Mid-sized plants that fill bags and cartons of cement, feed or flour still stack pallets by hand. The work injures backs, and crews are hard to keep. They need a column palletizing robot that stands between the end of a conveyor and the pallets, picks one load at a time and stacks it. It works two shifts a day in a dusty hall at 5 to 40 °C. Riggers set it on an ordinary concrete floor that takes M16 anchors, without a pit. The customer supplies the gripper; the control cabinet stands apart and isn't part of this job.

The maker is a steel fabrication and machining shop. It has no budget for casting patterns or moulds, and it buys its motors.

| Need | Target or limit |
|---|---|
| Payload with gripper | 80 kg, centred under the tool flange, centre of mass up to 300 mm below it |
| Reach from the column's axis | 2,170 mm |
| Nearest working point | 850 mm or less |
| Height of the tool flange | from 500 to 2,100 mm above the floor |
| Sector served | 270° |
| Load set down | at any heading |
| Pace | 300 cycles an hour: 0.5 m up, 120° round, 0.5 m down, and back; 1 s for gripping |
| Placing | within 10 mm |
| Power cut at full lift speed | load stops within 100 mm and stays up |
| Overall height | 3,800 mm at most |
| Footprint on the floor | within 1,200 x 1,200 mm |
| Mass | 1,400 kg at most |
| Tool interface | ISO 9409-1-100-6-M8, with a signal line and 6 bar air by 8 mm hose |
| Supply | 400 V three-phase, 6.2 kW of motors |
| Making cost, without cabinet | US$ 15,000 |
| Volume | 200 a year |

## Design

**Keeping gravity off the turning joints**

The hard case is 80 kg at 2,170 mm: 80 × 9.81 × 2.17 = 1,700 N m before any arm is counted. A shoulder that swings up and down would hold that all day. If every turning axis is vertical, gravity loads only bearings, and one straight lift does the raising. So the column turns, a carriage climbs it, and the arm moves in a level plane.

For the radius, a sliding beam is the simplest arm. But between 850 and 2,170 mm it moves 1,320 mm, and when drawn in it sticks out that much further behind the column, where people walk. I fold the arm instead: 1,090 mm from column to elbow and 1,080 mm to the wrist. At 140° of bend the wrist is 742 mm from the axis. The forearm hangs under the inner arm; its top plate passes 7 mm below the arm's floor.

**The column and what runs inside it**

One large tube would be stiff, but I want its middle for a counterweight and cables. Two 250 x 120 x 6 box posts leave a bay of 230 mm. Together they have 67.6 × 10⁶ mm⁴ fore and aft. With the carriage at its top, 2,480 mm above the turntable, the payload tilts them by 1.7 × 10⁶ × 2,480 / (210,000 × 67.6 × 10⁶) = 0.30 mrad, or 0.6 mm of sag at the tool. A 5 mm back plate ties the posts together sideways.

Castings would suit these shapes, but there is no money for patterns. Column and arms are welded from laser-cut S235 plate, with S355 posts and hubs. Welding distorts, so the rail pads, bearing seats and turntable faces are milled afterwards. The inner arm is a closed box of 8 mm plate and the forearm one of 5 mm, because a bent elbow twists the inner arm.

**Lifting 247 kg without holding it all**

I estimate 110 kg for carriage and inner arm and 57 kg for the forearm; with payload that is 247 kg. Held by the drive alone, it needs 2.42 kN at rest. A counterweight of about 152 kg on two roller chains cuts this to 95 × 9.81 = 0.93 kN. It costs mass, which the limit allows, and keeps the motor cooler over two shifts.

A toothed belt is the cheap drive, but if it breaks the carriage runs down. I take a 40 x 40 ball screw, driven by a 2.5 kW servo through 4:1. It gives 4.2 kN rated and 500 mm/s at 750 rpm. Whirling is the danger. With a root of 33.9 mm and 2,590 mm between bearings, the catalogue formula allows 15.1 × 33.9 / 2,590² × 10⁷ = 763 rpm if the foot is merely supported, which is no margin. Held against tilting at both ends it allows 21.9 / 15.1 times as much, 1,107 rpm. So the foot gets two 7205 bearings, 35 mm apart. Their outer rings slide in the housing, since a screw 20 K warmer than the column grows 0.6 mm.

Two size 35 rails stand 300 mm apart, with blocks 240 mm apart in height. Ramping at 2.5 m/s², the overhung arm puts about 3.7 kN m on them: 3,700 / 0.24 / 2 = 7.7 kN a block, against 49.5 kN. Bellows and wipers keep the dust off.

**Turning, with the middle left open**

A reducer on the column's axis would block the cables' best way up, and one for this torque is dear. The cost aim settles it: a slewing ring with 108 internal teeth, an 18-tooth pinion and a 20:1 planetary gearbox, 120:1 in all. A 2.3 kW servo then gives 1,450 N m rated, 2,900 N m peak and 75°/s. I estimate the loaded inertia at 640 kg m², so a ramp of 4 rad/s² takes 2,560 N m. Four ramps of 0.33 s in a 9.7 s cycle average 2,560 × √(1.32 / 9.7) = 940 N m. The gearbox slides 0.5 mm each way, so the fitter can set the backlash.

At the elbow, the same ramp with the arm straight needs 80 × 2.17 × 1.08 × 4 = 750 N m for the payload and about 220 for the forearm. A 1 kW servo on a 153:1 cycloidal reducer gives 1,000 N m peak. The reducer's own bearings carry the forearm: (80 × 1.08 + 57 × 0.51) × 12.3 = 1,420 N m of tilting with the lift ramping, against 1,666 N m rated.

The wrist has a 400 W servo and an 80:1 strain wave set: 75 N m rated and 225°/s. A crossed roller bearing carries the tool. At full reach the load pulls sideways with about 755 N, 345 mm below it, which makes 260 N m. That is about 7 kN of equivalent load against 29.5 kN static.

**When something goes wrong**

Each motor has a spring-applied brake. Slew, lift and elbow have switches just past the range, then stops. The slew buffers take 690 J each against 550 J in the loaded arm. The elbow's stop is a 30 mm pin under the arm; it is soft, so that it bends in a crash.

**Cables**

Four motor cables, signal, air, earth and the leads of the lift's and elbow's switches leave a box in the floor plate's rear corner, pass under the ring and rise on the slew axis. Between clamps 1.58 m apart they twist 165 / 1.58 = 104° a metre. A drag chain takes the arm's lines to the carriage, and a conduit arches over the elbow. There are no plugs at the joints. That saves cost and dust traps, but a new cable must be drawn in with its contacts loose.

**Putting it together**

The base is welded, machined and fitted with the ring. The finished column goes on, then slew drive, rails and counterweight. The inner arm is screwed to the blocks. The head, with screw and bearings, is lowered in from above; with the carriage at its lowest, the screw centres the foot housing before that is tightened. Chains, elbow, forearm, cables and bellows follow. For service the carriage rests on its lower buffers, and two M12 bolts hold the counterweight to the back plate. Grease points for blocks, nut and elbow are reached from outside.

**Check against the brief**

- Payload and reach: 80 kg at 2,170 mm, met by calculation. The elbow is the tightest axis: 970 of 1,000 N m with the arm straight. Bent by about 23° as the slew starts to brake from full speed, it would need some 1,010 N m, so there the controller ramps at 3.8 rad/s² instead of 4, which takes about 960 N m. These masses are estimates, and the motor's heat is close too: 970 × √(1.32 / 9.7) = 360 N m against 390 rated. If the weighed forearm is heavier, a ramp of 3 rad/s² needs only 970 × 3 / 4 = 730 N m with the arm straight, averages 310 and still gives 365 cycles an hour.
- Nearest point: met, 742 mm.
- Flange height: met, 428 to 2,328 mm.
- Sector: met, 330°.
- Heading: met, 180° each way. The wrist has software limits only.
- Pace: 2 × (1.2 + 1.93 + 1.2) + 1 = 9.7 s, or 370 an hour. Met by calculation.
- Placing: to be tested. I expect 1 mm when approaching from one side, and up to 5 mm more from gear play on reversal.
- Power cut: to be tested. A 12 N m brake on the lift motor would stop a loaded descent in about 22 mm, but tilt the elbow reducer with about 1.9 kN m, above its rating. So the lift has the same 6 N m brake as the elbow motor. It holds 6 × 4 × 2π / 0.04 = 3.77 kN, against 0.93 kN at rest. With the turning parts about 1,000 kg are moving, which it slows at (3,770 - 930) / 1,000 = 2.84 m/s². 26 mm pass while the brake closes and 53 mm while it stops the load from 0.55 m/s, 79 mm in all. The reducer then takes (80 × 1.08 + 57 × 0.51) × (9.81 + 2.84) = 1,460 N m, within its 1,666 N m. At the end of the range the carriage reaches the buffers.
- Height: met, 3,440 mm to the top of the lift motor.
- Footprint: met, 1,050 x 1,050 mm.
- Floor: ten 18 mm holes take the M16 anchors, without a pit. That the concrete holds them isn't shown; their pull and shear, also in a slew crash, must be worked out before release.
- Mass: 1,250 kg estimated; met if the weighing agrees.
- Tool interface: met, with the signal socket and air fitting on the forearm.
- Supply: met, 2.3 + 2.5 + 1 + 0.4 = 6.2 kW at 400 V.
- Dust and temperature: bellows, wipers and seals serve them; to be tested.
- Two shifts a day: life isn't shown yet. It has to be calculated for bearings, screw and reducers, and found by a wear test for the counterweight's shoes.
- Cost and volume: not costed. Purchases and shop hours at 200 a year have to be priced against the US$ 15,000. Welded plate, the ring with its pinion and standard bought drives serve it.

After a hard elbow crash the stop pin must be changed. The counterweight's acetal shoes run dry and will wear.

design.py (build123d, millimetres) builds the pieces and their assembly, and ends with product, the parts list, where each made piece names the folder of its shop programs. Its other words: bodies: what moves as one, the first standing still; joins: how the copies of a body hold; joints: a tree, each at 0 in the pose drawn; couples: gears, screws, belts and cables; cables: drawn only; order: each copy with the way it comes from, and how far; show: about six seconds of the product at work; stands: false if it is held, hung or bolted down; mounted: what a wall, door or bench holds; slings: cloth or cord fast to two bodies; carries: the load of its use; yearly: how many are made in a year; spec: the ratings, loads, sizes and flows of such a product; drives: what moves each axis; tools: tool points with their payload; unit: two parts of one bought reducer or screw; tolerances: datums, sizes and fits that matter, by piece. Part 1 of 5:

FILE: design.py
"""Column palletizing robot: slew, lift, elbow and wrist; 80 kg at 2,170 mm."""

import math

from build123d import *


# ---------------------------------------------------------------- axes and pose
BASE_TURN = -11  # the floor plate's edges against the column
ELBOW_BEND = -24  # the forearm off straight
INNER_ARM = 1090  # slew axis to elbow axis
FOREARM_L = 1080  # elbow axis to wrist axis
SLEW_SWING, ELBOW_SWING, WRIST_SWING = 165, 140, 180  # each way from the middle
LIFT_DOWN, LIFT_UP = 720, 1180
PAYLOAD = 80

# ---------------------------------------------------------------- threads and fits
PITCH = {3: 0.5, 4: 0.7, 5: 0.8, 6: 1, 8: 1.25, 10: 1.5, 12: 1.75, 14: 2, 16: 2, 20: 2.5}
CLEAR = {3: 3.4, 4: 4.5, 5: 5.5, 6: 6.6, 8: 9, 10: 11, 12: 13.5, 14: 15.5, 16: 17.5, 20: 22}
TAP_DRILL = {3: 2.5, 4: 3.3, 5: 4.2, 6: 5, 8: 6.8, 10: 8.5, 12: 10.2, 14: 12, 16: 14, 20: 17.5}
COUNTERBORE = {6: (11, 6.5), 8: (15, 9), 10: (18, 11)}
PLAY = 0.04  # a pilot is this much under its bore
MILLED = 0.06  # a seat that is milled after welding is this much over the bought unit's size
LEAD_IN = 0.8
EDGE_BREAK = 0.5  # at 45 degrees, on the cut edges that a hand meets
DOWEL, DOWEL_PRESS, DOWEL_SLIP = 8, 7.98, 8.03  # the pin, and the reamers for its two holes
SHEET = 2  # covers and guards
PORT_THREAD, DRAIN_PLUG = 9, 8  # the depth of a grease port's M6, and the size of a drain's M8 x 1

# ---------------------------------------------------------------- base
FLOOR, FLOOR_T = 1050, 20
FLOOR_HOLE, FLOOR_HOLE_AT = 14, (-165, -360)
ANCHOR_HOLE, ANCHOR_OUT, ANCHOR_IN = 18, 495, 160  # for M16 floor anchors
ANCHORS = [(x, y) for x in (-ANCHOR_OUT, -ANCHOR_IN, ANCHOR_IN, ANCHOR_OUT) for y in (-ANCHOR_OUT, ANCHOR_OUT)] + [(-ANCHOR_OUT, 0), (ANCHOR_OUT, 0)]
SEAT_OD, SEAT_ID, SEAT_STOCK, SEAT_T = 620, 540, 20, 16
SEAT_LUG, SEAT_LUG_PCD = 48, 504  # four lugs for the screws of the welding and milling fixtures
TAP_ROOM = 16  # holes in the floor plate that let the tap run right through the seat
CHANNEL_W, CHANNEL_Y, CHANNEL_FLOOR = 44, 38, 3  # two cable ways under the gear ring
RING_OD, RING_PART, RING_PILOT = 710, 625, 556  # slewing ring: outside, between its rings, the gear ring's pilot
RING_Z, RING_H, RING_STEP = FLOOR_T + SEAT_T, 64, 5
RING_TOP = 108
RING_BOLTS, RING_INNER_PCD, RING_OUTER_PCD = 24, 584, 672
RING_SINK, RING_BALL = 13, 20
NIPPLE_TURN, NIPPLE_Z = -68, 72
TEETH_NIPPLE = (-100, 248)  # over the gear ring's teeth
MODULE, RING_TEETH, PINION_TEETH, BACKLASH = 5, 108, 18, 0.1
ROOT_R = 2.4  # as the hob leaves it
MESH = MODULE * (RING_TEETH - PINION_TEETH) / 2
MESH_SET = 0.5  # the gearbox slides this far each way in its seat; it is set to 0.15 of backlash at the ring's high spot
BOX_TURN = 135  # the connector box stands in the rear corner
BOX_FRONT, BOX_BACK, BOX_W, BOX_H, BOX_FOOT, BOX_SLOT = 480, 600, 236, 84, 22, 20
BOX_SCREWS = [(x, y * (BOX_W / 2 + 13)) for x in (BOX_FRONT + 25, BOX_BACK - 20) for y in (-1, 1)]
PANEL_W, PANEL_H, PANEL_FOOT = BOX_W - 2 * SHEET - 6, BOX_H - SHEET - 1, 34
PANEL_SCREWS = [(BOX_BACK - 22, y) for y in (-72, 72)]
EARTH_STUDS = [(BOX_FRONT + 40, -100), (BOX_FRONT + 75, 57)]  # from the cabinet, and to the column
ENTRY_X, ENTRY_T, ENTRY_W = BOX_FRONT + 11, 16, 220  # the frame that grips the cables
ENTRY_SCREWS = [(ENTRY_X, y) for y in (-85, 85)]
TERMINALS_AT, TERMINALS = (BOX_FRONT + 52, 102), (60, 16, 14)
TERMINAL_SCREWS = [(TERMINALS_AT[0] + x, TERMINALS_AT[1]) for x in (-25, 25)]
LANES = {  # each cable's diameter, its place across the cable ways and above their floor, and x, y in the harness
    "slew": (12, -52, 6.5, 6, -10), "lift": (12, -38, 6.5, -6, -10), "elbow": (10, -24, 6.5, 12, 1), "wrist": (9, 22, 6.5, -12, 1), "signal": (7, 36, 6.5, 8, 10), "air": (8, 49.5, 6.5, -8, 10),
    "earth": (4, 57, 3, 0, 11), "slew switch": (4, -72, 3), "lift switch": (4, 42.5, 3, -3, 0), "elbow switch": (4, 29.5, 3, 3, 0)}
DUCT_W, DUCT_H, DUCT_L, DUCT_FOOT, DUCT_X = 126, 19, 110, 20, (199, 421)  # they cover the cables where the pinion and the dog pass
DUCT_SCREWS = [(0, side * (DUCT_W / 2 + 12)) for side in (-1, 1)]
LEAD_PAIR = 5  # the switches' leads lie in pairs, this far apart
SOCKET_Z = 48
SOCKETS = {"slew": -90, "lift": -54, "elbow": -18, "wrist": 18, "signal": 54, "air": 90}
SERVO_SOCKET, SMALL_SOCKET = 25, 16  # M25 x 1.5 and M16 x 1.5

# ---------------------------------------------------------------- the slew's stop and switches, outside the ring and behind the column
STOP_TURN, DOG_TURN = 105, 150  # on the floor plate, and on the turntable
SLEW_MIDDLE = BASE_TURN + STOP_TURN + 180 - DOG_TURN
DOG_T, DOG_FROM, DOG_INSIDE, DOG_TO, DOG_Z, DOG_TOP = 40, 275, 370, 470, 49, 200  # its inside leaves room for the cutter of the ring's seat
SLEW_STOP_R, SLEW_STOP_W, SLEW_STOP_T, SLEW_STOP_H, SLEW_STOP_EYE, SLEW_STOP_MITRE = 425, 100, 46, 130, 78, 10
SLEW_BUFFER = (100, 50)  # met 2 degrees past the range; within 5 more it takes the 550 J of the loaded arm at full speed, unbraked
BUFFER_STUD, BUFFER_THREAD = 14, 17  # M10
SLEW_TRIP = 0.75  # degrees past the range
SWITCH_W, SWITCH_L, SWITCH_GAP = 18, 34, 3
SWITCH_HOLES = [(-25, -5.5), (-25, 5.5)]  # from the sensing end
STOP_PAD = (-38, 58, 32, 8)  # from, to, width, thickness
STOP_PAD_SCREWS, STOP_PAD_SET = [(18, 0), (46, 0)], 6  # slots let each switch move this far each way
LEAD_CLIP_R, LEAD_CLIP_H, LEAD_CLIP_SCREW = 495, 5, 10  # it holds the far switch's lead between the stop and the floor anchor

# ---------------------------------------------------------------- turntable and slew drive
TABLE_T, TABLE_Z, TABLE_HOLE, TABLE_BORE = 25, 105, 130, 44
TABLE_TOP = TABLE_Z + TABLE_T
SLEW_PILOT, SLEW_PCD, SLEW_BOX_L, SLEW_FLANGE_T, SLEW_RATIO = 130, 165, 160, 15, 20  # planetary gearbox of frame 142
SLEW_FACE, SLEW_FACE_R, SLEW_SINK = 160, 40, 1  # the face under its flange, milled after welding, parallel to the ring's seat
SLEW_Z = TABLE_TOP - SLEW_SINK
PINION_Z, PINION_W, PINION_L, PINION_HUB, PINION_RECESS = 43, 56, 80, 70, (54, 17)
SLEW_SHAFT, PINION_BORE = 40, 39.97  # shrunk on: the fit alone holds twice the peak of 483 N m
PINION_KEY = (12, 23.3)  # DIN 6885: width, and floor from the axis
END_WASHER = (52, 5)

# ---------------------------------------------------------------- column
POST_W, POST_D, POST_WALL, POST_R = 120, 250, 6, 10
COLUMN_W, POST_FRONT, POST_TOP = 470, -120, 2966
POST_BACK, POST_L = POST_FRONT + POST_D, POST_TOP - TABLE_TOP
POST_X, POST_Y, BAY = (COLUMN_W - POST_W) / 2, POST_FRONT + POST_D / 2, COLUMN_W / 2 - POST_W
DRAIN_D, DRAIN_Y = 6.6, 90  # vents and drains under the posts
FRONT_Y = -205  # sill, guards and head
BACK_W, BACK_T, BACK_WINDOW = 420, 5, (110, 150, 20)  # the window: width, height, sill
SILL_T, SILL_TOP, SILL_TONGUE = 15, 357, -90
HEAD_T, HEAD_STOCK, HEAD_FRONT, HEAD_BACK = 24, 25, -187, POST_BACK - 5
TOP_T, TOP_Z = 25, POST_TOP + HEAD_T
TOP_FACE, TOP_BACK = TOP_Z + TOP_T, POST_BACK + BACK_T + 5
TOP_SCREWS = [(s * x, y) for s in (-1, 1) for x, y in ((208, -165), (208, -30), (208, 100), (143, 100))]
TOP_DOWELS = [(-175, -180), (175, -180)]
HOIST_THREADS = [(-211, -95), (211, -95)]  # M20 for the riggers' swivel eye bolts, over the centre of gravity with the arm folded
GLAND_AT, GLAND_D = (165, 55), 20  # M20 x 1.5
HEAD_CLIP, HEAD_CLIP_H, HEAD_CLIP_SCREW, TIE_Z = (0, 45), 9, 14, 3262  # what keeps the lift's cable off the chains
GUARD_LIP, GUARD_FOOT, GUARD_SCREW_X, GUARD_SCREWS, GUARD_PITCH = 35, 54, 190, 3, 560
GUARD_HOLE = 6.5  # wide for M5, so that the guard can be lined up
GUARD_L = (POST_TOP - SILL_TOP) / 2 - 0.5  # each guard is two lengths
GUARD_Z = [SILL_TOP + (POST_TOP - SILL_TOP) * k / 4 for k in (1, 3)]
GUARD_HOLES = [(k - (GUARD_SCREWS - 1) / 2) * GUARD_PITCH for k in range(GUARD_SCREWS)]
CHEEK_WEB, CHEEK_EDGE, CHEEK_H = 201, 229, 59  # the guide behind the bellows' edge
GROMMET_HOLE, GROMMET_BORE = 48, 40
LEAD_HOLE, LEAD_BORE = 20, 12
HARNESS_D, HARNESS_TOP, HARNESS_CLAMP_H, HARNESS_SCREW = 36, 1665, 22, 28  # the harness stands on the slew axis between two clamps
HARNESS_BRACKET, HARNESS_EDGE, HARNESS_FACE = (140, 75, 5), 10, -33.5  # length, width, thickness; the clamp under its upper edge; its face, in line with the rear chain guide
TUBE_D, TUBE_WALL, TUBE_Z, TUBE_L = 60, 2, 360, 1280  # it keeps counterweight and drag chain off the harness
TUBE_Y = HARNESS_FACE + TUBE_D / 2

RAIL_X, RAIL_L, RAIL_Z, RAIL_PITCH, RAIL_HOLES = 150, 2360, 1660, 80, 30
RAIL_W, RAIL_H, RAIL_SINK = 34, 29, 12  # profile rail of size 35
BLOCK_W, BLOCK_L, BLOCK_BODY, BLOCK_H, BLOCK_GAP, BLOCK_HOLES, BLOCK_SPAN = 70, 112, 80, 55, 7.5, 50, 240
PAD_L, PAD_W, PAD_STOCK, PAD_T, PAD_SHOULDER = 2380, 45, 15, 12, 8
RAIL_Y = POST_FRONT - PAD_T
SCREW_Y, SCREW_D, SCREW_LEAD = -140, 40, 40
SCREW_FOOT, SCREW_SHOULDER = 440, 2982
JOURNAL, JOURNAL_L, DRIVE_END, DRIVE_END_L, FOOT_JOURNAL = 30, 48, 25, 38, 25
NUT_D, NUT_L, NUT_FLANGE, NUT_FLANGE_T, NUT_FLATS, NUT_PCD, NUT_ANGLES = 73, 88, 114, 17, 84, 93, (30, 150, 210, 330)
NUT_PORT, PUSH_IN_H = (-NUT_PCD / 2, 0), 16
THRUST = (30, 62, 16)  # 7206
FLOAT = (25, 52, 15)  # 7205: two, back to back and apart, hold the screw's foot against tilting and let it grow in length
SPACER_L, INNER_SPACER, OUTER_SPACER = 35, (FOOT_JOURNAL + 0.1, 33), (44, FLOAT[1] - 0.4)  # one length for both keeps the pair's preload; bore and outside
FOOT_STACK, FOOT_THREAD = 2 * FLOAT[2] + SPACER_L, 14  # the thread is M25 x 1.5
FOOT_L, FOOT_W, FOOT_H = 110, 70, 89
FOOT_SEAT, FOOT_SINK = (FOOT_L + 8, FOOT_W + 8, 10), 1  # milled into the sill after welding, square to the rail seats
FOOT_Z = SILL_TOP - FOOT_SINK
FOOT_SCREWS = [(x, y) for x in (-42, 42) for y in (-22, 22)]
STAND_W, STAND_H, STAND_CORNER, STAND_BORE, STAND_FLOOR = 100, 110, 4, 80, 8
NOSE_D, NOSE_L, STAND_THROAT = 84, 35, 54
STAND_WINDOW = (44, 76, 60)  # width, height, middle above the top plate
TIE_BOLTS = [(x, y) for x in (-39, 39) for y in (-39, 39)]
CAP_D, CAP_T, CAP_BORE, CAP_SPIGOT, CAP_PCD, CAP_SCREWS = 89, 9.5, 50, 2.5, 73, 8
CAP_TURN = 180 / CAP_SCREWS  # half a pitch, so that the heads clear the bellows' end frame
COUPLING_D, COUPLING_L, COUPLING_Z = 65, 78, 3036
LIFT_BOX_L, LIFT_RATIO, LIFT_SHAFT = 110, 4, 22
LIFT_BOX_Z = TOP_FACE + STAND_H
LOCK_NUT, FOOT_LOCK_NUT = (45, 12), (38, 12)  # M30 x 1.5 and M25 x 1.5

# ---------------------------------------------------------------- counterweight and chains
CHAIN_X, CHAIN_PITCH, ROLLER, CHAIN_PIN, SPROCKET_TEETH = 78, 15.875, 10.16, 5.08, 38  # 10B-1
SPROCKET_R = CHAIN_PITCH / 2 / math.sin(math.pi / SPROCKET_TEETH)
SPROCKET_T, SPROCKET_HUB, SPROCKET_L = 9.1, 70, 35
SHAFT_Y, SHAFT_D, SHAFT_L = -70, 30, 370
SHAFT_KEY = (8, 7, 32, 4)  # DIN 6885: width, height, length, depth in the shaft
KEYWAY_TOP, SPROCKET_GRUB = 18.3, 18
KEY_X = CHAIN_X + (SPROCKET_L - SPROCKET_T) / 2
PILLOW_X, PILLOW_H, PILLOW_L, PILLOW_BOLTS, PILLOW_FOOT = 160, 42.9, 165, 121, 17  # UCP206
RISER = 50
SHAFT_Z = TOP_FACE + RISER + PILLOW_H
CHAIN_FRONT, CHAIN_REAR = SHAFT_Y - round(SPROCKET_R), SHAFT_Y + round(SPROCKET_R)
CHAIN_SLOT, CHAIN_TAIL = (226, 26), 6
SLAB_W, SLAB_D, SLAB_T, SLAB_CORNER, SLABS = 220, 150, 50, 20, 14
SLAB_NOTCH, SLAB_BAY, SLAB_MOUTH = (24, 16), TUBE_D + 12, 6  # round the guide bars and the harness tube
ROD_X, ROD_L, ROD_PROUD = 38, 780, 26  # 31 of rod is left under the lower lock nuts, for slabs at the plate's upper tolerance
WEIGHT_Y, WEIGHT_TOP = 47, 2170  # it hangs behind its chains, clear of the drag chain and the switches' leads
WEIGHT_Z = WEIGHT_TOP - SLABS * SLAB_T
GUIDE_W, GUIDE_T, GUIDE_Z, GUIDE_L = 16, 16, 210, 2750  # shimmed to a straight gauge as they are welded on
SHOE_FROM, SHOE_W, SHOE_L, SHOE_T, SHOE_SCREW = 91, 17, 68, 25, (100, 24)  # their cheeks end short of the bars' welds
SHOE_PLAY = (1.5, 0.5)  # across the welded bay, and on the bar's drawn faces
SHOE_CORNER, SHOE_RELIEF = 3, 5
SHOE_SLEEVE = (6.4, 8, SHOE_T)  # steel sleeves take the screws' clamping force off the acetal
PARK_X, PARK_SLOT, PARK_THREAD = 60, 40, 24  # for transport and service the carriage rests on its lower buffers, and two M12 bolts hold the weight to the back plate
ANCHOR_IN_THREAD, ANCHOR_SHANK, ANCHOR_HEAD, ANCHOR_EYE = 22, 40, 24, 56

# ---------------------------------------------------------------- carriage and inner arm
CARRIAGE_W, CARRIAGE_H, CARRIAGE_T, CARRIAGE_STOCK, CARRIAGE_Z = 390, 356, 20, 25, 1430
CARRIAGE_BACK = RAIL_Y - BLOCK_H
CARRIAGE_FRONT = CARRIAGE_BACK - CARRIAGE_T
BLOCK_AT = [(x, z) for x in (-RAIL_X, RAIL_X) for z in (-BLOCK_SPAN / 2, BLOCK_SPAN / 2)]
BLOCK_SCREWS = [(x + a * BLOCK_HOLES / 2, z + b * BLOCK_HOLES / 2) for x, z in BLOCK_AT for a in (-1, 1) for b in (-1, 1)]
BLOCK_PORT = 48  # the grease inlet in a block's inner end cap
BLOCK_NIPPLES = [(x, z - math.copysign(BLOCK_PORT, z)) for x, z in BLOCK_AT]
BRACKET_W, BRACKET_D, BRACKET_H, BRACKET_WING, BRACKET_WAIST, BRACKET_REBATE = 254, 102, 70, 50, 220, (62, 7)  # the rebate: from, depth
BRACKET_TOP = CARRIAGE_Z + BRACKET_H / 2
BRACKET_SCREWS = [(x, z) for x in (-116, 116) for z in (-22, 22)]
BRACKET_DOWELS = [(-116, 0), (116, 0)]
LIFT_ENDS = (CARRIAGE_Z - BRACKET_H / 2 - LIFT_DOWN, BRACKET_TOP + LIFT_UP)  # where the nut bracket turns back
LIFT_TRIP, OVERRUN = 3, 25  # past the range to the switch, and to the buffers, which catch what the brake hasn't stopped
LIFT_BUFFER = (50, 40)  # a pair takes twice the lift's 125 J
STOP_L, STOP_W, STOP_H, LIFT_STOP_Y = 54, 40, 60, -115
LIFT_SWITCH_Y = CARRIAGE_BACK + BRACKET_D + SWITCH_GAP
LIFT_SWITCH_Z = (LIFT_ENDS[0] - LIFT_TRIP, LIFT_ENDS[1] + LIFT_TRIP)
PARK_Z = WEIGHT_TOP - SLAB_T / 2 + LIFT_DOWN + OVERRUN
POST_FOOT_HOLE = (85, 175)
LEAD_HOLES = [(-32, LIFT_SWITCH_Z[0]), (-32, LIFT_SWITCH_Z[1]), POST_FOOT_HOLE]  # y, z in the left post
CABLE_X, CABLE_HOLE, CABLE_BORE, CABLE_SEAT, CABLE_HOLE_Z = -44, 44, 36, 54, 90
DRAG_W, DRAG_D, DRAG_INSIDE, DRAG_BEND, DRAG_L, DRAG_FIXED_Z, DRAG_EAR, DRAG_PLATE = 35, 41, 25, 75, 100, 1600, 27, 4
DRAG_X, DRAG_Y = BAY - DRAG_W / 2 - 2 * DRAG_BEND, CARRIAGE_BACK + BRACKET_D + DRAG_PLATE + DRAG_D / 2
TROUGH_W, TROUGH_T, TROUGH_Z, TROUGH_L, TROUGH_PLAY = 25, 5, 540, 1050, 1.5  # two bars that the drag chain hangs between
DUCT_HOLES = [POST_FOOT_HOLE, (DRAG_Y, 1900)]  # y, z: the right post leads the column's own cables
POST_BONDS = [(DRAG_Y, 2000), (DRAG_Y, 1845)]  # earth studs: from the base, and to the inner arm
DRAG_MOVING_Z = CARRIAGE_Z + 20 - DRAG_L
DRAG_SCREWS = [(DRAG_Y + y, DRAG_FIXED_Z + DRAG_L + 14) for y in (-8, 8)]
STRIP_H, STRIP_T, STRIP_SCREW_X = 22, 3, 76
STRIP_Z = (CARRIAGE_H - STRIP_H) / 2
BELLOWS_W, BELLOWS_FRONT, BELLOWS_D, BELLOWS_FOLDS, BELLOWS_SKIN, BELLOWS_FRAME, BELLOWS_TAB = 456, -202, 22, 60, 2.4, 3, 2
BELLOWS_SCREWS = [(-125, -171), (125, -171)]
ARM_W, ARM_T, ARM_Z, ARM_ROOT_TOP, ARM_TIP_TOP, ARM_KNEE, ARM_BEND_R = 200, 8, 1293, 1570, 1426, 720, 12
HUB_D, HUB_Z, HUB_H, HUB_BORE, HUB_SHELF = 230, 1291, 137, 200, 24
SKIM = 0.5  # left on the hubs' seats until they are welded in
ARM_SPAN = INNER_ARM + CARRIAGE_FRONT  # carriage plate to elbow axis
ARM_INSIDE = ARM_W - 2 * ARM_T
ARM_L = ARM_SPAN - math.sqrt(HUB_D ** 2 - ARM_INSIDE ** 2) / 2
ARM_TIP = ARM_L - ARM_KNEE - 3  # floor and back end short of the sides, which blunts their horns
ARM_SLOPE = math.degrees(math.atan2(ARM_ROOT_TOP - ARM_TIP_TOP, ARM_KNEE))
ARM_FITTING, ARM_CLIP = 610, 250  # up the arm's back from the knee
ELBOW_SWITCHES, ELBOW_SWITCH_NUT = [(ARM_SPAN - 191, y) for y in (-58, 58)], 4  # M18 x 1, over the forearm's edge at 141.5 degrees
PIN_R, PIN_D, PIN_L, PIN_DROP, PIN_SEAT, PIN_SINK, PIN_ROOM, PIN_SLEEVE = 158, 30, 130, 25, 35, 11, 62, (29, 42, 24)
PIN_X, PIN_BLOCK = ARM_SPAN - PIN_R, (60, 50)
HAND_HOLE, HAND_COVER, ARM_HAND, FORE_HAND = (120, 70), (160, 90), (110, -30), (905, 0)  # under each arm's conduit fitting
HAND_SCREWS = [(x, y) for x in (-70, 70) for y in (-35, 35)]
ARM_NIPPLE, ARM_NIPPLE_L = (225, -50), 20  # the ball nut's grease point
ARM_BONDS = [(-550, CABLE_X + y) for y in (-10, 10)]  # earth studs under the back: from the column, and to the forearm
COVER_SCREWS = 4

# ---------------------------------------------------------------- elbow drive
RV_D, RV_FLANGE, RV_PCD, RV_SCREWS, RV_RATIO = 160, 190, 175, 16, 153  # cycloidal reducer of size 40
RV_Z, RV_L, RV_FLANGE_T, RV_OUT, RV_OUT_PCD, RV_OUT_SCREWS = 1284, 76, 24, 135, 100, 8
RV_FLANGE_Z = HUB_Z + HUB_SHELF
RV_DOWEL = (-32, 0)
ELBOW_ADAPTER_H, ELBOW_ADAPTER_ROOM = 45, 23
ELBOW_INLET, ELBOW_INLET_HOLE = (-66, 0), 18  # grease goes in through the cover, and out by the plug in the middle of the reducer's output
ELBOW_MOTOR_Z = RV_FLANGE_Z + RV_FLANGE_T + ELBOW_ADAPTER_H

# ---------------------------------------------------------------- forearm and wrist
FORE_T, FORE_Z, FORE_H, FORE_ROOT_W, FORE_TIP_W = 5, 1157, 129, 150, 120
FORE_HUB_Z, FORE_HUB_H, FORE_HUB_BORE = 1155, 133, 206
WEB_D, FORE_WEB, FORE_RECESS, FORE_RELIEF, FORE_HUB_HOLE = 218, 23, 4, 80, 40  # the flange in that hub
WRIST_D, WRIST_Z, WRIST_H, WRIST_BORE = 170, 1153, 133, 150
FORE_ROOT = (math.sqrt((HUB_D / 2) ** 2 - (FORE_ROOT_W / 2 - FORE_T) ** 2), FORE_ROOT_W / 2 - FORE_T)  # where the sides meet the hubs
FORE_TIP = (FOREARM_L - math.sqrt((WRIST_D / 2) ** 2 - (FORE_TIP_W / 2 - FORE_T) ** 2), FORE_TIP_W / 2 - FORE_T)
FORE_SIDE_L = math.dist(FORE_ROOT, FORE_TIP)
FORE_TAPER = math.degrees(math.atan2(FORE_ROOT[1] - FORE_TIP[1], FORE_TIP[0] - FORE_ROOT[0]))
FORE_CLIP, FORE_FITTING = 268, 912
TOOL_PORTS = [(FOREARM_L - 215, -38), (FOREARM_L - 255, -38)]  # signal socket and air, on top behind the conduit, clear of the gripper's sweep
FORE_BOND = (880, 0)  # the earth stud under the top
CROSS_D, CROSS_OD, CROSS_B, CROSS_PITCH, CROSS_PCI, CROSS_PCO, CROSS_N, CROSS_SINK = 55, 120, 15, 85, 65, 105, 8, 5.4
CROSS_Z, WRIST_WEB, WRIST_STEP, WRIST_MOUTH, WRIST_FIXTURE_PCD = 33, 16, 90, 128, 138
SEAL = (75, 90, 8)
SEAL_Z = 20
WAVE_OD, WAVE_W, WAVE_PCD, WAVE_N, WAVE_PD, WAVE_DROP = 110, 14, 100, 12, 81.28, 23.8  # strain wave set of size 32
WAVE_BOSS, WAVE_BOSS_T, WAVE_BORE, WAVE_BOSS_PCD, WAVE_BOSS_N, WAVE_HUB, WAVE_HUB_H, WAVE_RATIO = 52, 6.8, 26, 40, 8, 31.4, 20.2, 80
OUTPUT_Z, OUTPUT_COLLAR, OUTPUT_TOP, OUTPUT_BOSS, OUTPUT_BORE = 13, 20, 50, 54, 20
BONDED_SEAL = (5.7, 9, 1)
WAVE_Z = OUTPUT_TOP + WAVE_DROP
CLAMP_RING_T = 3
SPLINE_RING_D, SPLINE_RING_Z, SPLINE_RING_TOP, SPLINE_RING_PILOT, SPLINE_RING_PCD, SPLINE_RING_N = 148, 80, 100, 90, 136, 6
WRIST_ADAPTER_D, WRIST_ADAPTER_Z, WRIST_ADAPTER_BOSS, WRIST_ADAPTER_PCD, WRIST_MOTOR_Z = 122, 90, 79, 112, 104
WRIST_INLET, WRIST_DRAIN_Z, WRIST_DRAIN_THREAD = (35, 0), 55, 11  # for changing the grease
WRIST_CABLE_HOLE, WRIST_GROMMET_WALL = (16, 117), 10.9
TOOL_D, TOOL_T, TOOL_PCD, TOOL_SCREWS, TOOL_RECESS = 125, 18, 100, 6, (63, 6)  # ISO 9409-1-100-6-M8
TOOL_FIX_PCD, TOOL_FIX_SCREWS, TOOL_SPIGOT = 40, 8, 3
TOOL_DOWEL, TOOL_DOWEL_PRESS, TOOL_DOWEL_SLIP, TOOL_DOWEL_R, TOOL_DOWEL_DEPTH = 4, 3.98, 4.03, 23, 8  # it clocks the flange on the output hub
TOOL_Z = OUTPUT_Z - TOOL_T
CORD, GROOVE_W, GROOVE_D = 2, 2.7, 1.55  # O-rings
PILOT_L, PILOT_CORD, PILOT_GAP, PILOT_SHELF = 3, 2.5, 1.95, 5  # the O-ring under a servo's pilot

# ---------------------------------------------------------------- servos and conduit
# frame, length, flange, pilot, bolt circle, screw, shaft, shaft length, rotor diameter, rotor length, socket thread, socket angled down
SLEW_MOTOR = dict(frame=130, length=275, flange=12, pilot=110, pcd=145, screw=8, shaft=22, out=55, rotor=72, stack=125, socket=23, angled=True)
LIFT_MOTOR = dict(frame=100, length=205, flange=12, pilot=95, pcd=115, screw=6, shaft=19, out=45, rotor=56, stack=105, socket=23, angled=False)
ELBOW_MOTOR = dict(frame=100, length=148, flange=12, pilot=95, pcd=115, screw=6, shaft=19, out=45, rotor=56, stack=65, socket=23, angled=False)
WRIST_MOTOR = dict(frame=60, length=128, flange=8, pilot=50, pcd=70, screw=5, shaft=14, out=30, rotor=32, stack=68, socket=15, angled=True)
MOTOR_KEY = {14: 5, 19: 6, 22: 6}
PLUG_L = 4  # in radii of its thread
CONDUIT, CONDUIT_H = 34, 21
FITTING_HOLE, FITTING_BACK, FITTING_SCREW_Y, CLIP_SCREW_Y = (50, 28), 39, 26, 27

UP = (Align.CENTER, Align.CENTER, Align.MIN)
DOWN = (Align.CENTER, Align.CENTER, Align.MAX)
FLIP = Rot(180, 0, 0)  # z down
FACE_FRONT = Rot(90, 0, 0)  # z to the front, y up
FACE_BACK = Rot(-90, 0, 0)
FACE_RIGHT = Rot(0, 90, 0)
FACE_LEFT = Rot(0, -90, 0)


# ================================================================ features
def polar(r, turn):
    return r * math.cos(math.radians(turn)), r * math.sin(math.radians(turn))


def bolt_circle(d, count, start=0.0):
    return [polar(d / 2, start + 360 * k / count) for k in range(count)]


def on(points, z=0.0, facing=Rot(0, 0, 0)):
    """Places at height z over points in the plane."""
    return [Pos(x, y, z) * facing for x, y in points]


def chamfered(points):
    """A corner (r, z, c) is broken by c."""
    out = []
    for before, p, after in zip(points[-1:] + points, points, points[1:] + points[:1]):
        if len(p) == 2:
            out.append(p)
        else:
            out += [tuple(p[i] + (q[i] - p[i]) * p[2] / math.dist(p[:2], q[:2]) for i in (0, 1)) for q in (before, after)]
    return out


def outline(points, plane=Plane.XY):
    with BuildSketch(plane) as sketch:
        with BuildLine():
            Polyline(*chamfered(list(points)), close=True)
        make_face()
    return sketch.sketch


def half_section(points):
    """The sketch of a round piece from its (r, z) corners."""
    return outline(points, Plane.XZ)


def drilled(d, depth):
    Cylinder(d / 2, depth, align=DOWN, mode=Mode.SUBTRACT)


def drill_depth(size, depth):
    return depth + 3 * PITCH[size]


def tapped(size, depth):
    """A blind thread, with the tap drill's hole three pitches deeper."""
    drilled(size, depth)
    drilled(TAP_DRILL[size], drill_depth(size, depth))


def reamed(d, depth):
    """A blind reamed hole, with the drill's hole 2 deeper."""
    drilled(d, depth)
    drilled(round(d - 0.2, 1), depth + 2)


def broken_mouth(d):
    Cone(d / 2, d / 2 + EDGE_BREAK, EDGE_BREAK, align=DOWN, mode=Mode.SUBTRACT)


def counterbored(size, depth):
    drilled(CLEAR[size], depth)
    drilled(*COUNTERBORE[size])
    broken_mouth(COUNTERBORE[size][0])


def grease_port(depth):
    """An M6 mouth, with the tap drill's hole right through."""
    drilled(6, PORT_THREAD)
    drilled(TAP_DRILL[6], depth)


def rim(piece, z):
    """The outer edges of a plate's face at height z."""
    return piece.faces().filter_by(Plane.XY).filter_by_position(Axis.Z, z - 0.01, z + 0.01).sort_by(SortBy.AREA)[-1].outer_wire().edges()


def flank(teeth, r, thinner):
    """Half the angle that an involute tooth spans at radius r."""
    base, involute = MODULE * teeth / 2 * math.cos(math.radians(20)), lambda a: math.tan(a) - a
    return math.degrees((math.pi / 2 - thinner / MODULE) / teeth + involute(math.radians(20)) - involute(math.acos(min(base / r, 1))))


def toothed(teeth, low, high, thinner):
    """A toothed outline between two radii, a tooth on +x."""
    base = MODULE * teeth / 2 * math.cos(math.radians(20))
    start = max(low, base)
    radii = [start + (high - start) * f for f in ((0, 0.08, 0.25, 0.5, 0.75, 1) if low < base else (0, 0.5, 1))]
    with BuildSketch() as sketch:
        with BuildLine():
            for turn in (360 * k / teeth for k in range(teeth)):
                rise, fall = ([polar(r, turn + side * flank(teeth, r, thinner)) for r in radii] for side in (-1, 1))
                foot = flank(teeth, start, thinner)
                for side, points in ((-1, rise), (1, fall)):
                    if low < base:
                        Spline(*points)
                        Line(polar(low, turn + side * foot), points[0])
                    else:
                        ThreePointArc(*points)
                ThreePointArc(rise[-1], polar(high, turn), fall[-1])
                ThreePointArc(polar(low, turn + foot), polar(low, turn + 180 / teeth), polar(low, turn + 360 / teeth - foot))
        make_face()
        if low < base:
            fillet([v for v in sketch.vertices() if math.hypot(v.X, v.Y) < low + 0.01], ROOT_R)
    return sketch.sketch


def folded(points, plane):
    """The section of a sheet bent square at each corner of its middle line, with an inside radius of one thickness."""
    with BuildSketch(plane) as sketch:
        with BuildLine():
            FilletPolyline(*points, radius=1.5 * SHEET)
        trace(line_width=SHEET)
    return sketch.sketch


def top_hat(width, height, foot, plane):
    side, top, end = (width - SHEET) / 2, height - SHEET / 2, width / 2 + foot
    return folded([(-end, SHEET / 2), (-side, SHEET / 2), (-side, top), (side, top), (side, SHEET / 2), (end, SHEET / 2)], plane)


# ================================================================ base
SLEW_SWITCH_TURN = 180 - SLEW_SWING - SLEW_TRIP - math.degrees(DOG_T / 2 / (DOG_TO - SWITCH_W / 2))  # off the stop, where the dog's edge then is
STOP_PADS = [Rot(0, 0, STOP_TURN + side * SLEW_SWITCH_TURN) * Pos(DOG_TO - SWITCH_W, 0, FLOOR_T) * Rot(0, 0, 180) for side in (-1, 1)]
LEAD_CLIP = Rot(0, 0, STOP_TURN - 90) * Pos(0, LEAD_CLIP_R, FLOOR_T)
BOX_TAPS = BOX_SCREWS + PANEL_SCREWS + ENTRY_SCREWS + EARTH_STUDS + [(x, y) for x in DUCT_X for _, y in DUCT_SCREWS]
FLOOR_TAPS = [  # size, depth, places
    (6, 12, [Rot(0, 0, BOX_TURN) * at for at in on(BOX_TAPS, FLOOR_T)] + [pad * at for pad in STOP_PADS for at in on(STOP_PAD_SCREWS)]),
    (5, 11, [LEAD_CLIP * Pos(0, LEAD_CLIP_SCREW)]),
    (4, 8, [Rot(0, 0, BOX_TURN) * at for at in on(TERMINAL_SCREWS, FLOOR_T)])]


def floor_plate_blank():
    with BuildSketch() as blank:
        RectangleRounded(FLOOR, FLOOR, 5)
        with Locations(*bolt_circle(RING_INNER_PCD, RING_BOLTS, BOX_TURN)):
            Circle(TAP_ROOM / 2, mode=Mode.SUBTRACT)
    return blank.sketch


def make_floor_plate():
    with BuildPart() as plate:
        extrude(floor_plate_blank(), FLOOR_T)
        chamfer(rim(plate, 0) + rim(plate, FLOOR_T), EDGE_BREAK)
        for points, d in ((ANCHORS, ANCHOR_HOLE), ([FLOOR_HOLE_AT], FLOOR_HOLE)):
            with Locations(*on(points, FLOOR_T)):
                drilled(d, FLOOR_T)
                broken_mouth(d)
        for size, depth, places in FLOOR_TAPS:
            with Locations(*places):
                tapped(size, depth)
    return plate.part


SEAT_LUGS, SEAT_LIP = bolt_circle(SEAT_LUG_PCD, 4, 45), RING_PILOT - 2 * PLAY


def ring_seat_blank():
    with BuildSketch() as blank:
        Circle(SEAT_OD / 2)
        Circle(SEAT_ID / 2, mode=Mode.SUBTRACT)
        with Locations(*SEAT_LUGS):
            Circle(SEAT_LUG / 2)
    return blank.sketch


def make_ring_seat():
    lip, rim = SEAT_LIP / 2, SEAT_OD / 2 + 1
    with BuildPart() as seat:
        extrude(ring_seat_blank(), SEAT_STOCK)
        revolve(half_section([(rim, SEAT_T), (lip, SEAT_T), (lip, SEAT_STOCK - LEAD_IN), (lip - LEAD_IN, SEAT_STOCK), (rim, SEAT_STOCK)]), Axis.Z, mode=Mode.SUBTRACT)
        with Locations(*[(SEAT_OD / 2 - 30, y, CHANNEL_FLOOR) for y in (-CHANNEL_Y, CHANNEL_Y)]):
            Box(100, CHANNEL_W, SEAT_STOCK, align=UP, mode=Mode.SUBTRACT)
        with Locations(*on(bolt_circle(RING_INNER_PCD, RING_BOLTS), SEAT_T)):
            drilled(12, SEAT_T)  # M12
        with Locations(*on(SEAT_LUGS, SEAT_STOCK)):
            drilled(CLEAR[6], SEAT_STOCK)
    return seat.part


SLEW_STOP_FACES = [Pos(side * SLEW_STOP_T / 2, 0, SLEW_STOP_EYE) * Rot(0, 0, -side * SLEW_STOP_MITRE) * Rot(0, 90 * side, 0) for side in (-1, 1)]


def make_slew_stop():
    """A wedge, y outward; the dog lies flat on a buffer half way through its stroke."""
    end, half, flare = SLEW_STOP_W / 2, SLEW_STOP_T / 2, SLEW_STOP_W / 2 * math.tan(math.radians(SLEW_STOP_MITRE))
    with BuildPart() as stop:
        extrude(outline([(flare - half, -end), (half - flare, -end), (half + flare, end), (-half - flare, end)]), SLEW_STOP_H)
        with Locations(*SLEW_STOP_FACES):
            tapped(10, BUFFER_THREAD)
    return stop.part


def stop_pad_blank():
    with BuildSketch() as blank:
        with Locations(((STOP_PAD[0] + STOP_PAD[1]) / 2, 0)):
            RectangleRounded(STOP_PAD[1] - STOP_PAD[0], STOP_PAD[2], 4)
        with Locations(*STOP_PAD_SCREWS):
            SlotCenterToCenter(2 * STOP_PAD_SET, CLEAR[6], rotation=90, mode=Mode.SUBTRACT)
    return blank.sketch


def make_stop_pad():
    with BuildPart() as pad:
        extrude(stop_pad_blank(), STOP_PAD[3])
        with Locations(*on(SWITCH_HOLES, STOP_PAD[3])):
            drilled(3, STOP_PAD[3])  # M3
    return pad.part


def make_stop_block():
    with BuildPart() as block:
        Box(STOP_L, STOP_W, STOP_H, align=DOWN)
        tapped(10, BUFFER_THREAD)
    return block.part


def make_cable_duct():
    with BuildPart() as duct:
        extrude(top_hat(DUCT_W, DUCT_H, DUCT_FOOT, Plane.YZ), DUCT_L / 2, both=True)
        with Locations(*on(DUCT_SCREWS, SHEET)):
            drilled(CLEAR[6], SHEET)
    return duct.part


def socket_hole(name):
    return (SMALL_SOCKET if name in ("signal", "air") else SERVO_SOCKET) + 0.4


def make_connector_panel():
    middle = BOX_BACK - SHEET / 2
    with BuildPart() as panel:
        extrude(folded([(BOX_BACK - PANEL_FOOT, SHEET / 2), (middle, SHEET / 2), (middle, PANEL_H)], Plane.XZ), PANEL_W / 2, both=True)
        with Locations(*on(PANEL_SCREWS, SHEET)):
            drilled(CLEAR[6], SHEET)
        for name, y in SOCKETS.items():
            with Locations(Pos(BOX_BACK, y, SOCKET_Z) * FACE_RIGHT):
                drilled(socket_hole(name), SHEET)
    return panel.part


HOOD_FROM, HOOD_FLAP_W = BOX_FRONT + 3 * SHEET, BOX_W - 6 * SHEET


def make_connector_hood():
    top = BOX_H - SHEET / 2
    with BuildPart() as hood:
        extrude(top_hat(BOX_W, BOX_H, BOX_FOOT, Plane.YZ.offset(HOOD_FROM)), BOX_BACK - HOOD_FROM, dir=(1, 0, 0))
        extrude(folded([(HOOD_FROM + 5, top), (BOX_FRONT + SHEET / 2, top), (BOX_FRONT + SHEET / 2, BOX_SLOT)], Plane.XZ), HOOD_FLAP_W / 2, both=True)  # the cables leave under this flap
        with Locations(*on(BOX_SCREWS, SHEET)):
            drilled(CLEAR[6], SHEET)
    return hood.part


# ================================================================ turntable and column
TABLE_BOLTS = bolt_circle(RING_OUTER_PCD, RING_BOLTS, 180 / RING_BOLTS)
SLEW_BOX_SCREWS = bolt_circle(SLEW_PCD, 4, 45)
DRAINS = [(x, POST_Y + y) for x in (-POST_X, POST_X) for y in (-DRAIN_Y, DRAIN_Y)]
TABLE_SPIGOT, TABLE_STEP = RING_PART + 1 - 2 * PLAY, RING_TOP - TABLE_Z


def gearbox_seat():
    """A short slot along the radius"""
    with BuildSketch() as seat:
        with Locations((0, MESH)):
            SlotCenterToCenter(2 * MESH_SET, SLEW_PILOT + MILLED, rotation=90)
    return seat.sketch


def gearbox_face():
    with BuildSketch(Plane.XY.offset(TABLE_T)) as face:
        with Locations((0, MESH)):
            RectangleRounded(SLEW_FACE, SLEW_FACE, SLEW_FACE_R)
    return face.sketch


def make_turntable():
    with BuildPart() as table:
        revolve(half_section([(TABLE_HOLE / 2, 0), (TABLE_SPIGOT / 2, 0, LEAD_IN), (TABLE_SPIGOT / 2, TABLE_STEP), (RING_OD / 2, TABLE_STEP, EDGE_BREAK),
                              (RING_OD / 2, TABLE_T, EDGE_BREAK), (TABLE_HOLE / 2, TABLE_T)]), Axis.Z)
        for points, d in ((TABLE_BOLTS, CLEAR[12]), (DRAINS, DRAIN_D)):
            with Locations(*on(points, TABLE_T)):
                drilled(d, TABLE_T)
        extrude(gearbox_seat(), TABLE_T, mode=Mode.SUBTRACT)
        extrude(gearbox_face(), -SLEW_SINK, mode=Mode.SUBTRACT)
        with Locations((0, MESH, TABLE_T)):
            with Locations(*SLEW_BOX_SCREWS):
                drilled(10, TABLE_T)  # M10
        with Locations((*TEETH_NIPPLE, TABLE_T)):
            drilled(10, TABLE_T)  # M10 x 1
    return table.part


def slew_dog_blank():
    """x from the slew axis, y from the floor. It stands on the turntable and reaches down beside the ring."""
    return outline([(DOG_FROM, TABLE_TOP), (DOG_INSIDE, TABLE_TOP), (DOG_INSIDE, DOG_Z), (DOG_TO, DOG_Z), (DOG_TO, DOG_TOP, 40), (DOG_FROM, DOG_TOP, 20)])


def make_slew_dog():
    with BuildPart() as dog:
        extrude(slew_dog_blank(), DOG_T / 2, both=True)
    return dog.part


PINION_OD = MODULE * (PINION_TEETH + 2)
PINION_SECTION = [(PINION_RECESS[0] / 2, 0, LEAD_IN), (PINION_OD / 2, 0, 2), (PINION_OD / 2, PINION_W, 2), (PINION_HUB / 2, PINION_W), (PINION_HUB / 2, PINION_L, 1), (PINION_BORE / 2, PINION_L, LEAD_IN),
                  (PINION_BORE / 2, PINION_RECESS[1]), (PINION_RECESS[0] / 2, PINION_RECESS[1], LEAD_IN)]


def make_pinion():
    with BuildPart() as pinion:
        revolve(half_section(PINION_SECTION), Axis.Z)
        extrude(toothed(PINION_TEETH, MODULE * (PINION_TEETH / 2 - 1.25), PINION_OD / 2 + 0.2, BACKLASH), PINION_L, dir=(0, 0, 1), mode=Mode.INTERSECT)
        with Locations((PINION_KEY[1] / 2, 0, 0)):
            Box(PINION_KEY[1], PINION_KEY[0], PINION_L, align=UP, mode=Mode.SUBTRACT)
    return pinion.part


def end_washer_blank():
    with BuildSketch() as blank:
        Circle(END_WASHER[0] / 2)
        Circle(CLEAR[12] / 2, mode=Mode.SUBTRACT)
    return blank.sketch


def make_end_washer():
    with BuildPart() as washer:
        extrude(end_washer_blank(), END_WASHER[1])
    return washer.part


def post_holes(side):
    """The holes of the left (-1) or right (1) post, about its own foot: place, diameter, and whether it is tapped."""
    front = [(Pos(side * (GUARD_SCREW_X - POST_X), -POST_D / 2, middle + z - TABLE_TOP) * FACE_FRONT, 5, True) for middle in GUARD_Z for z in GUARD_HOLES]
    if side > 0:
        inner = [(p, GROMMET_HOLE, False) for p in DUCT_HOLES] + [(p, 5, True) for p in DRAG_SCREWS] + [(p, 6, True) for p in POST_BONDS]
    else:
        inner = [(p, LEAD_HOLE, False) for p in LEAD_HOLES] + [((LIFT_SWITCH_Y - back, z + across), 3, True) for z in LIFT_SWITCH_Z for back, across in SWITCH_HOLES]
    return front + [(Pos(-side * POST_W / 2, y - POST_Y, z - TABLE_TOP) * (FACE_LEFT if side > 0 else FACE_RIGHT), d, tap) for (y, z), d, tap in inner]


def post(side):
    with BuildPart() as tube:
        with BuildSketch():
            RectangleRounded(POST_W, POST_D, POST_R)
            RectangleRounded(POST_W - 2 * POST_WALL, POST_D - 2 * POST_WALL, POST_R - POST_WALL, mode=Mode.SUBTRACT)
        extrude(amount=POST_L)
        chamfer(rim(tube, POST_L), EDGE_BREAK)
        for at, d, _ in post_holes(side):
            with Locations(at):
                drilled(d, POST_WALL)
    return tube.part


def make_left_post():
    return post(-1)

def make_right_post():
    return post(1)


def back_plate_blank():
    with BuildSketch() as blank:
        Rectangle(POST_L, BACK_W, align=(Align.MIN, Align.CENTER))
        with Locations((BACK_WINDOW[2] + BACK_WINDOW[1] / 2, 0)):
            RectangleRounded(BACK_WINDOW[1], BACK_WINDOW[0], 15, mode=Mode.SUBTRACT)
        with Locations((PARK_Z - TABLE_TOP, -PARK_X), (PARK_Z - TABLE_TOP, PARK_X)):
            SlotOverall(PARK_SLOT, CLEAR[12], mode=Mode.SUBTRACT)
    return blank.sketch


def make_back_plate():
    with BuildPart() as plate:
        extrude(back_plate_blank(), BACK_T)
        chamfer(plate.edges().group_by(Axis.Z)[0], EDGE_BREAK)
    return plate.part


def sill_blank():
    x, tongue = COLUMN_W / 2, BAY - 0.5
    with BuildSketch() as blank:
        Polygon((-x, FRONT_Y), (x, FRONT_Y), (x, POST_FRONT), (tongue, POST_FRONT), (tongue, SILL_TONGUE), (-tongue, SILL_TONGUE), (-tongue, POST_FRONT), (-x, POST_FRONT), align=None)
        fillet(blank.vertices().group_by(Axis.Y)[0] + blank.vertices().group_by(Axis.Y)[2], 2 * SHEET)
        fillet([v for v in blank.vertices().group_by(Axis.Y)[2] if abs(v.X) < BAY], 5)
    return blank.sketch


SILL_SCREWS = [(x, SCREW_Y + y) for x, y in FOOT_SCREWS]


def foot_seat():
    with BuildSketch(Plane.XY.offset(SILL_T)) as seat:
        with Locations((0, SCREW_Y)):
            RectangleRounded(*FOOT_SEAT)
    return seat.sketch


def make_sill():
    with BuildPart() as sill:
        extrude(sill_blank(), SILL_T)
        chamfer(rim(sill, 0) + rim(sill, SILL_T), EDGE_BREAK)
        extrude(foot_seat(), -FOOT_SINK, mode=Mode.SUBTRACT)
        with Locations(*on(SILL_SCREWS, SILL_T)):
            drilled(8, SILL_T)  # M8
        with Locations(*on(BELLOWS_SCREWS, SILL_T)):
            drilled(5, SILL_T)  # M5
    return sill.part


def head_outline():
    with BuildSketch() as sketch:
        with Locations((0, (FRONT_Y + TOP_BACK) / 2)):
            RectangleRounded(COLUMN_W, TOP_BACK - FRONT_Y, 2 * SHEET)
    return sketch.sketch


def head_plate_blank():
    with BuildSketch() as blank:
        add(head_outline())
        with Locations((0, (HEAD_FRONT + HEAD_BACK) / 2)):  # counterweight and screw go in through here
            RectangleRounded(2 * BAY, HEAD_BACK - HEAD_FRONT, 8, mode=Mode.SUBTRACT)
        with Locations(GLAND_AT):
            Circle(GLAND_D * 0.75, mode=Mode.SUBTRACT)
        with Locations(*HOIST_THREADS):
            Circle(CLEAR[20] / 2, mode=Mode.SUBTRACT)
    return blank.sketch


def make_head_plate():
    with BuildPart() as plate:
        extrude(head_plate_blank(), HEAD_T)
        chamfer(rim(plate, 0) + rim(plate, HEAD_T), EDGE_BREAK)
        for points, d in ((TOP_SCREWS, 12), (BELLOWS_SCREWS, 5)):  # M12, M5
            with Locations(*on(points, HEAD_T)):
                drilled(d, HEAD_T)
        with Locations(*on(TOP_DOWELS, HEAD_T)):
            drilled(DOWEL_PRESS, HEAD_T)
    return plate.part


RAIL_SCREWS = [((k - (RAIL_HOLES - 1) / 2) * RAIL_PITCH, 0) for k in range(RAIL_HOLES)]
PAD_EDGE = RAIL_W / 2 + PAD_SHOULDER


def make_rail_pad():
    with BuildPart() as pad:  # the rail lies against the shoulder
        extrude(outline([(PAD_EDGE - PAD_W, 0), (PAD_EDGE, 0), (PAD_EDGE, PAD_STOCK), (RAIL_W / 2, PAD_STOCK), (RAIL_W / 2, PAD_T), (PAD_EDGE - PAD_W, PAD_T)], Plane.YZ), PAD_L / 2, both=True)
        with Locations(*on(RAIL_SCREWS, PAD_T)):
            drilled(8, PAD_T)  # M8
    return pad.part


def make_guide_bar():
    with BuildPart() as bar:
        Box(GUIDE_T, GUIDE_W, GUIDE_L, align=UP)
    return bar.part


def make_chain_guide():
    with BuildPart() as bar:
        Box(TROUGH_W, TROUGH_T, TROUGH_L, align=UP)
    return bar.part


def harness_bracket_blank():
    """About its clamp; y runs down."""
    with BuildSketch() as blank:
        with Locations((BAY, -HARNESS_EDGE)):
            Rectangle(*HARNESS_BRACKET[:2], align=(Align.MAX, Align.MIN))
        with Locations((HARNESS_SCREW, 0)):
            Circle(CLEAR[5] / 2, mode=Mode.SUBTRACT)
    return blank.sketch


def make_harness_bracket():
    with BuildPart() as bracket:
        extrude(harness_bracket_blank(), -HARNESS_BRACKET[2])
    return bracket.part


def make_harness_tube():
    with BuildPart() as tube:
        Cylinder(TUBE_D / 2, TUBE_L, align=UP)
        Hole(TUBE_D / 2 - TUBE_WALL)
    return tube.part


GUARD_D = POST_FRONT - FRONT_Y
GUARD_SCREW_PLACES = [(x, GUARD_SCREW_X - COLUMN_W / 2) for x in GUARD_HOLES]


def make_edge_guard():
    """Along x; y = 0 is the column's side, z = 0 the post's face."""
    s = SHEET / 2
    with BuildPart() as guard:
        extrude(folded([(-GUARD_FOOT, s), (-s, s), (-s, GUARD_D - s), (-GUARD_LIP, GUARD_D - s)], Plane.YZ), GUARD_L / 2, both=True)
        chamfer([rim(guard, z).sort_by(Axis.Y)[0] for z in (GUARD_D - SHEET, GUARD_D)], EDGE_BREAK)
        for plane, face in ((Plane.XZ, GUARD_D), (Plane.XY, 0)):  # the ends of lip and side
            for end in (-1, 1):
                corner = [(end * GUARD_L / 2, face), (end * (GUARD_L / 2 - EDGE_BREAK), face), (end * GUARD_L / 2, face - EDGE_BREAK)]
                extrude(outline(corner, plane), GUARD_D, both=True, mode=Mode.SUBTRACT)
        with Locations(*on(GUARD_SCREW_PLACES, SHEET)):
            drilled(GUARD_HOLE, SHEET)
    return guard.part


def make_bellows_guide():
    """It lies on the guard's foot; the bellows' edge runs between its flange and the guard's lip."""
    s, web = SHEET / 2, CHEEK_WEB + SHEET / 2 - COLUMN_W / 2
    with BuildPart() as guide:
        extrude(folded([(-GUARD_FOOT, SHEET + s), (web, SHEET + s), (web, CHEEK_H - s), (CHEEK_EDGE - COLUMN_W / 2, CHEEK_H - s)], Plane.YZ), GUARD_L / 2, both=True)
        with Locations(*on(GUARD_SCREW_PLACES, 2 * SHEET)):
            drilled(GUARD_HOLE, SHEET)
    return guide.part


# ================================================================ head and lift drive
PILLOW_SCREWS = [(x, SHAFT_Y + y * PILLOW_BOLTS / 2) for x in (-PILLOW_X, PILLOW_X) for y in (-1, 1)]
HEAD_CLIP_TAP = (HEAD_CLIP[0] - HEAD_CLIP_SCREW, HEAD_CLIP[1])


def top_plate_blank():
    with BuildSketch() as blank:
        add(head_outline())
        with Locations((-CHAIN_X, SHAFT_Y), (CHAIN_X, SHAFT_Y)):
            RectangleRounded(CHAIN_SLOT[1], CHAIN_SLOT[0], 8, mode=Mode.SUBTRACT)
    return blank.sketch


def make_top_plate():
    with BuildPart() as plate:
        extrude(top_plate_blank(), TOP_T)
        chamfer(rim(plate, 0) + rim(plate, TOP_T), EDGE_BREAK)
        with Locations((0, SCREW_Y, TOP_T)):
            drilled(NOSE_D, TOP_T)
            Cone(NOSE_D / 2, NOSE_D / 2 + LEAD_IN, LEAD_IN, align=DOWN, mode=Mode.SUBTRACT)
            with Locations(*TIE_BOLTS):
                drilled(CLEAR[8], TOP_T)
        for points, d in ((TOP_SCREWS, CLEAR[12]), (TOP_DOWELS, DOWEL_SLIP), ([HEAD_CLIP_TAP], 5), (PILLOW_SCREWS, 14), (HOIST_THREADS, 20), ([GLAND_AT], GLAND_D)):  # the last four are M5, M14, M20 and M20 x 1.5
            with Locations(*on(points, TOP_T)):
                drilled(d, TOP_T)
        with Locations(*on(HOIST_THREADS, TOP_T)):
            broken_mouth(20)
    return plate.part


BEARING_SEAT = SCREW_SHOULDER + 2 * THRUST[2] - TOP_FACE  # the shoulder in the stand, from its foot
STAND_SECTION = [(THRUST[1] / 2, -NOSE_L, LEAD_IN), ((NOSE_D - PLAY) / 2, -NOSE_L, LEAD_IN), ((NOSE_D - PLAY) / 2, 0), (0.7 * STAND_W, 0), (0.7 * STAND_W, STAND_H), (STAND_BORE / 2, STAND_H, LEAD_IN),
                 (STAND_BORE / 2, STAND_FLOOR), (STAND_THROAT / 2, STAND_FLOOR), (STAND_THROAT / 2, BEARING_SEAT), (THRUST[1] / 2, BEARING_SEAT)]
CAP_HOLES = bolt_circle(CAP_PCD, CAP_SCREWS, CAP_TURN)


def stand_window():
    """The coupling is clamped through it."""
    with BuildSketch(Plane.XZ) as window:
        with Locations((0, STAND_WINDOW[2])):
            RectangleRounded(STAND_WINDOW[0], STAND_WINDOW[1], 8)
    return window.sketch


def make_drive_stand():
    with BuildPart() as stand:
        revolve(half_section(STAND_SECTION), Axis.Z)
        with BuildSketch():
            RectangleRounded(STAND_W, STAND_W, STAND_CORNER)
        extrude(amount=STAND_H, both=True, mode=Mode.INTERSECT)
        extrude(stand_window(), STAND_W, mode=Mode.SUBTRACT)
        chamfer(rim(stand, STAND_H) + stand.faces().sort_by(Axis.Y)[0].inner_wires()[0].edges(), EDGE_BREAK)
        with Locations(*on(TIE_BOLTS, STAND_H)):
            drilled(CLEAR[8], STAND_H)
        with Locations(*on(CAP_HOLES, -NOSE_L, FLIP)):
            tapped(5, 13)
    return stand.part


CAP_SECTION = [(CAP_BORE / 2, 0, 0.5), (CAP_D / 2, 0, 0.5), (CAP_D / 2, CAP_T), ((THRUST[1] - 0.1) / 2, CAP_T), ((THRUST[1] - 0.1) / 2, CAP_T + CAP_SPIGOT, 0.5), (CAP_BORE / 2, CAP_T + CAP_SPIGOT, 0.5)]


def make_bearing_cap():
    with BuildPart() as cap:  # its spigot clamps the outer rings; the flange stays 0.5 off the stand
        revolve(half_section(CAP_SECTION), Axis.Z)
        with Locations(*on(CAP_HOLES, CAP_T)):
            drilled(CLEAR[5], CAP_T)
    return cap.part


def make_foot_housing():
    with BuildPart() as housing:
        Box(FOOT_L, FOOT_W, FOOT_H, align=UP)
        with Locations((0, 0, FOOT_H)):
            drilled(FLOAT[1], FOOT_H)  # the outer rings slide in it
            Cone(FLOAT[1] / 2, FLOAT[1] / 2 + LEAD_IN, LEAD_IN, align=DOWN, mode=Mode.SUBTRACT)
            with Locations(*FOOT_SCREWS):
                drilled(CLEAR[8], FOOT_H)
    return housing.part


def spacer_section(bore, d):
    return [(bore / 2, 0, EDGE_BREAK), (d / 2, 0, EDGE_BREAK), (d / 2, SPACER_L, EDGE_BREAK), (bore / 2, SPACER_L, EDGE_BREAK)]


def make_foot_inner_spacer():
    with BuildPart() as spacer:
        revolve(half_section(spacer_section(*INNER_SPACER)), Axis.Z)
    return spacer.part


def make_foot_outer_spacer():
    with BuildPart() as spacer:
        revolve(half_section(spacer_section(*OUTER_SPACER)), Axis.Z)
    return spacer.part


def make_riser():
    with BuildPart() as riser:
        Box(PILLOW_L, RISER, RISER, align=UP)
        with Locations(*on([(-PILLOW_BOLTS / 2, 0), (PILLOW_BOLTS / 2, 0)], RISER)):
            drilled(CLEAR[14], RISER)
    return riser.part


SHAFT_SECTION = [(0, -SHAFT_L / 2), ((SHAFT_D - 0.02) / 2, -SHAFT_L / 2, 1), ((SHAFT_D - 0.02) / 2, SHAFT_L / 2, 1), (0, SHAFT_L / 2)]


def make_sprocket_shaft():
    with BuildPart() as shaft:
        revolve(half_section(SHAFT_SECTION), Axis.Z)
        with BuildSketch(Plane.YZ.offset(SHAFT_D / 2 - SHAFT_KEY[3])):
            with Locations((0, -KEY_X), (0, KEY_X)):
                SlotOverall(SHAFT_KEY[2], SHAFT_KEY[0], rotation=90)
        extrude(amount=SHAFT_D, mode=Mode.SUBTRACT)
    return shaft.part


# ================================================================ counterweight
RODS = [(-ROD_X, 0), (ROD_X, 0)]
WEIGHT_ANCHORS = [(x, CHAIN_REAR - WEIGHT_Y) for x in (-CHAIN_X, CHAIN_X)]
SHOE_SCREWS = [(x * SHOE_SCREW[0], y * SHOE_SCREW[1]) for x in (-1, 1) for y in (-1, 1)]
PARK_TAPS = [Pos(x, SLAB_D / 2, SLAB_T / 2) * FACE_BACK for x in (-PARK_X, PARK_X)]
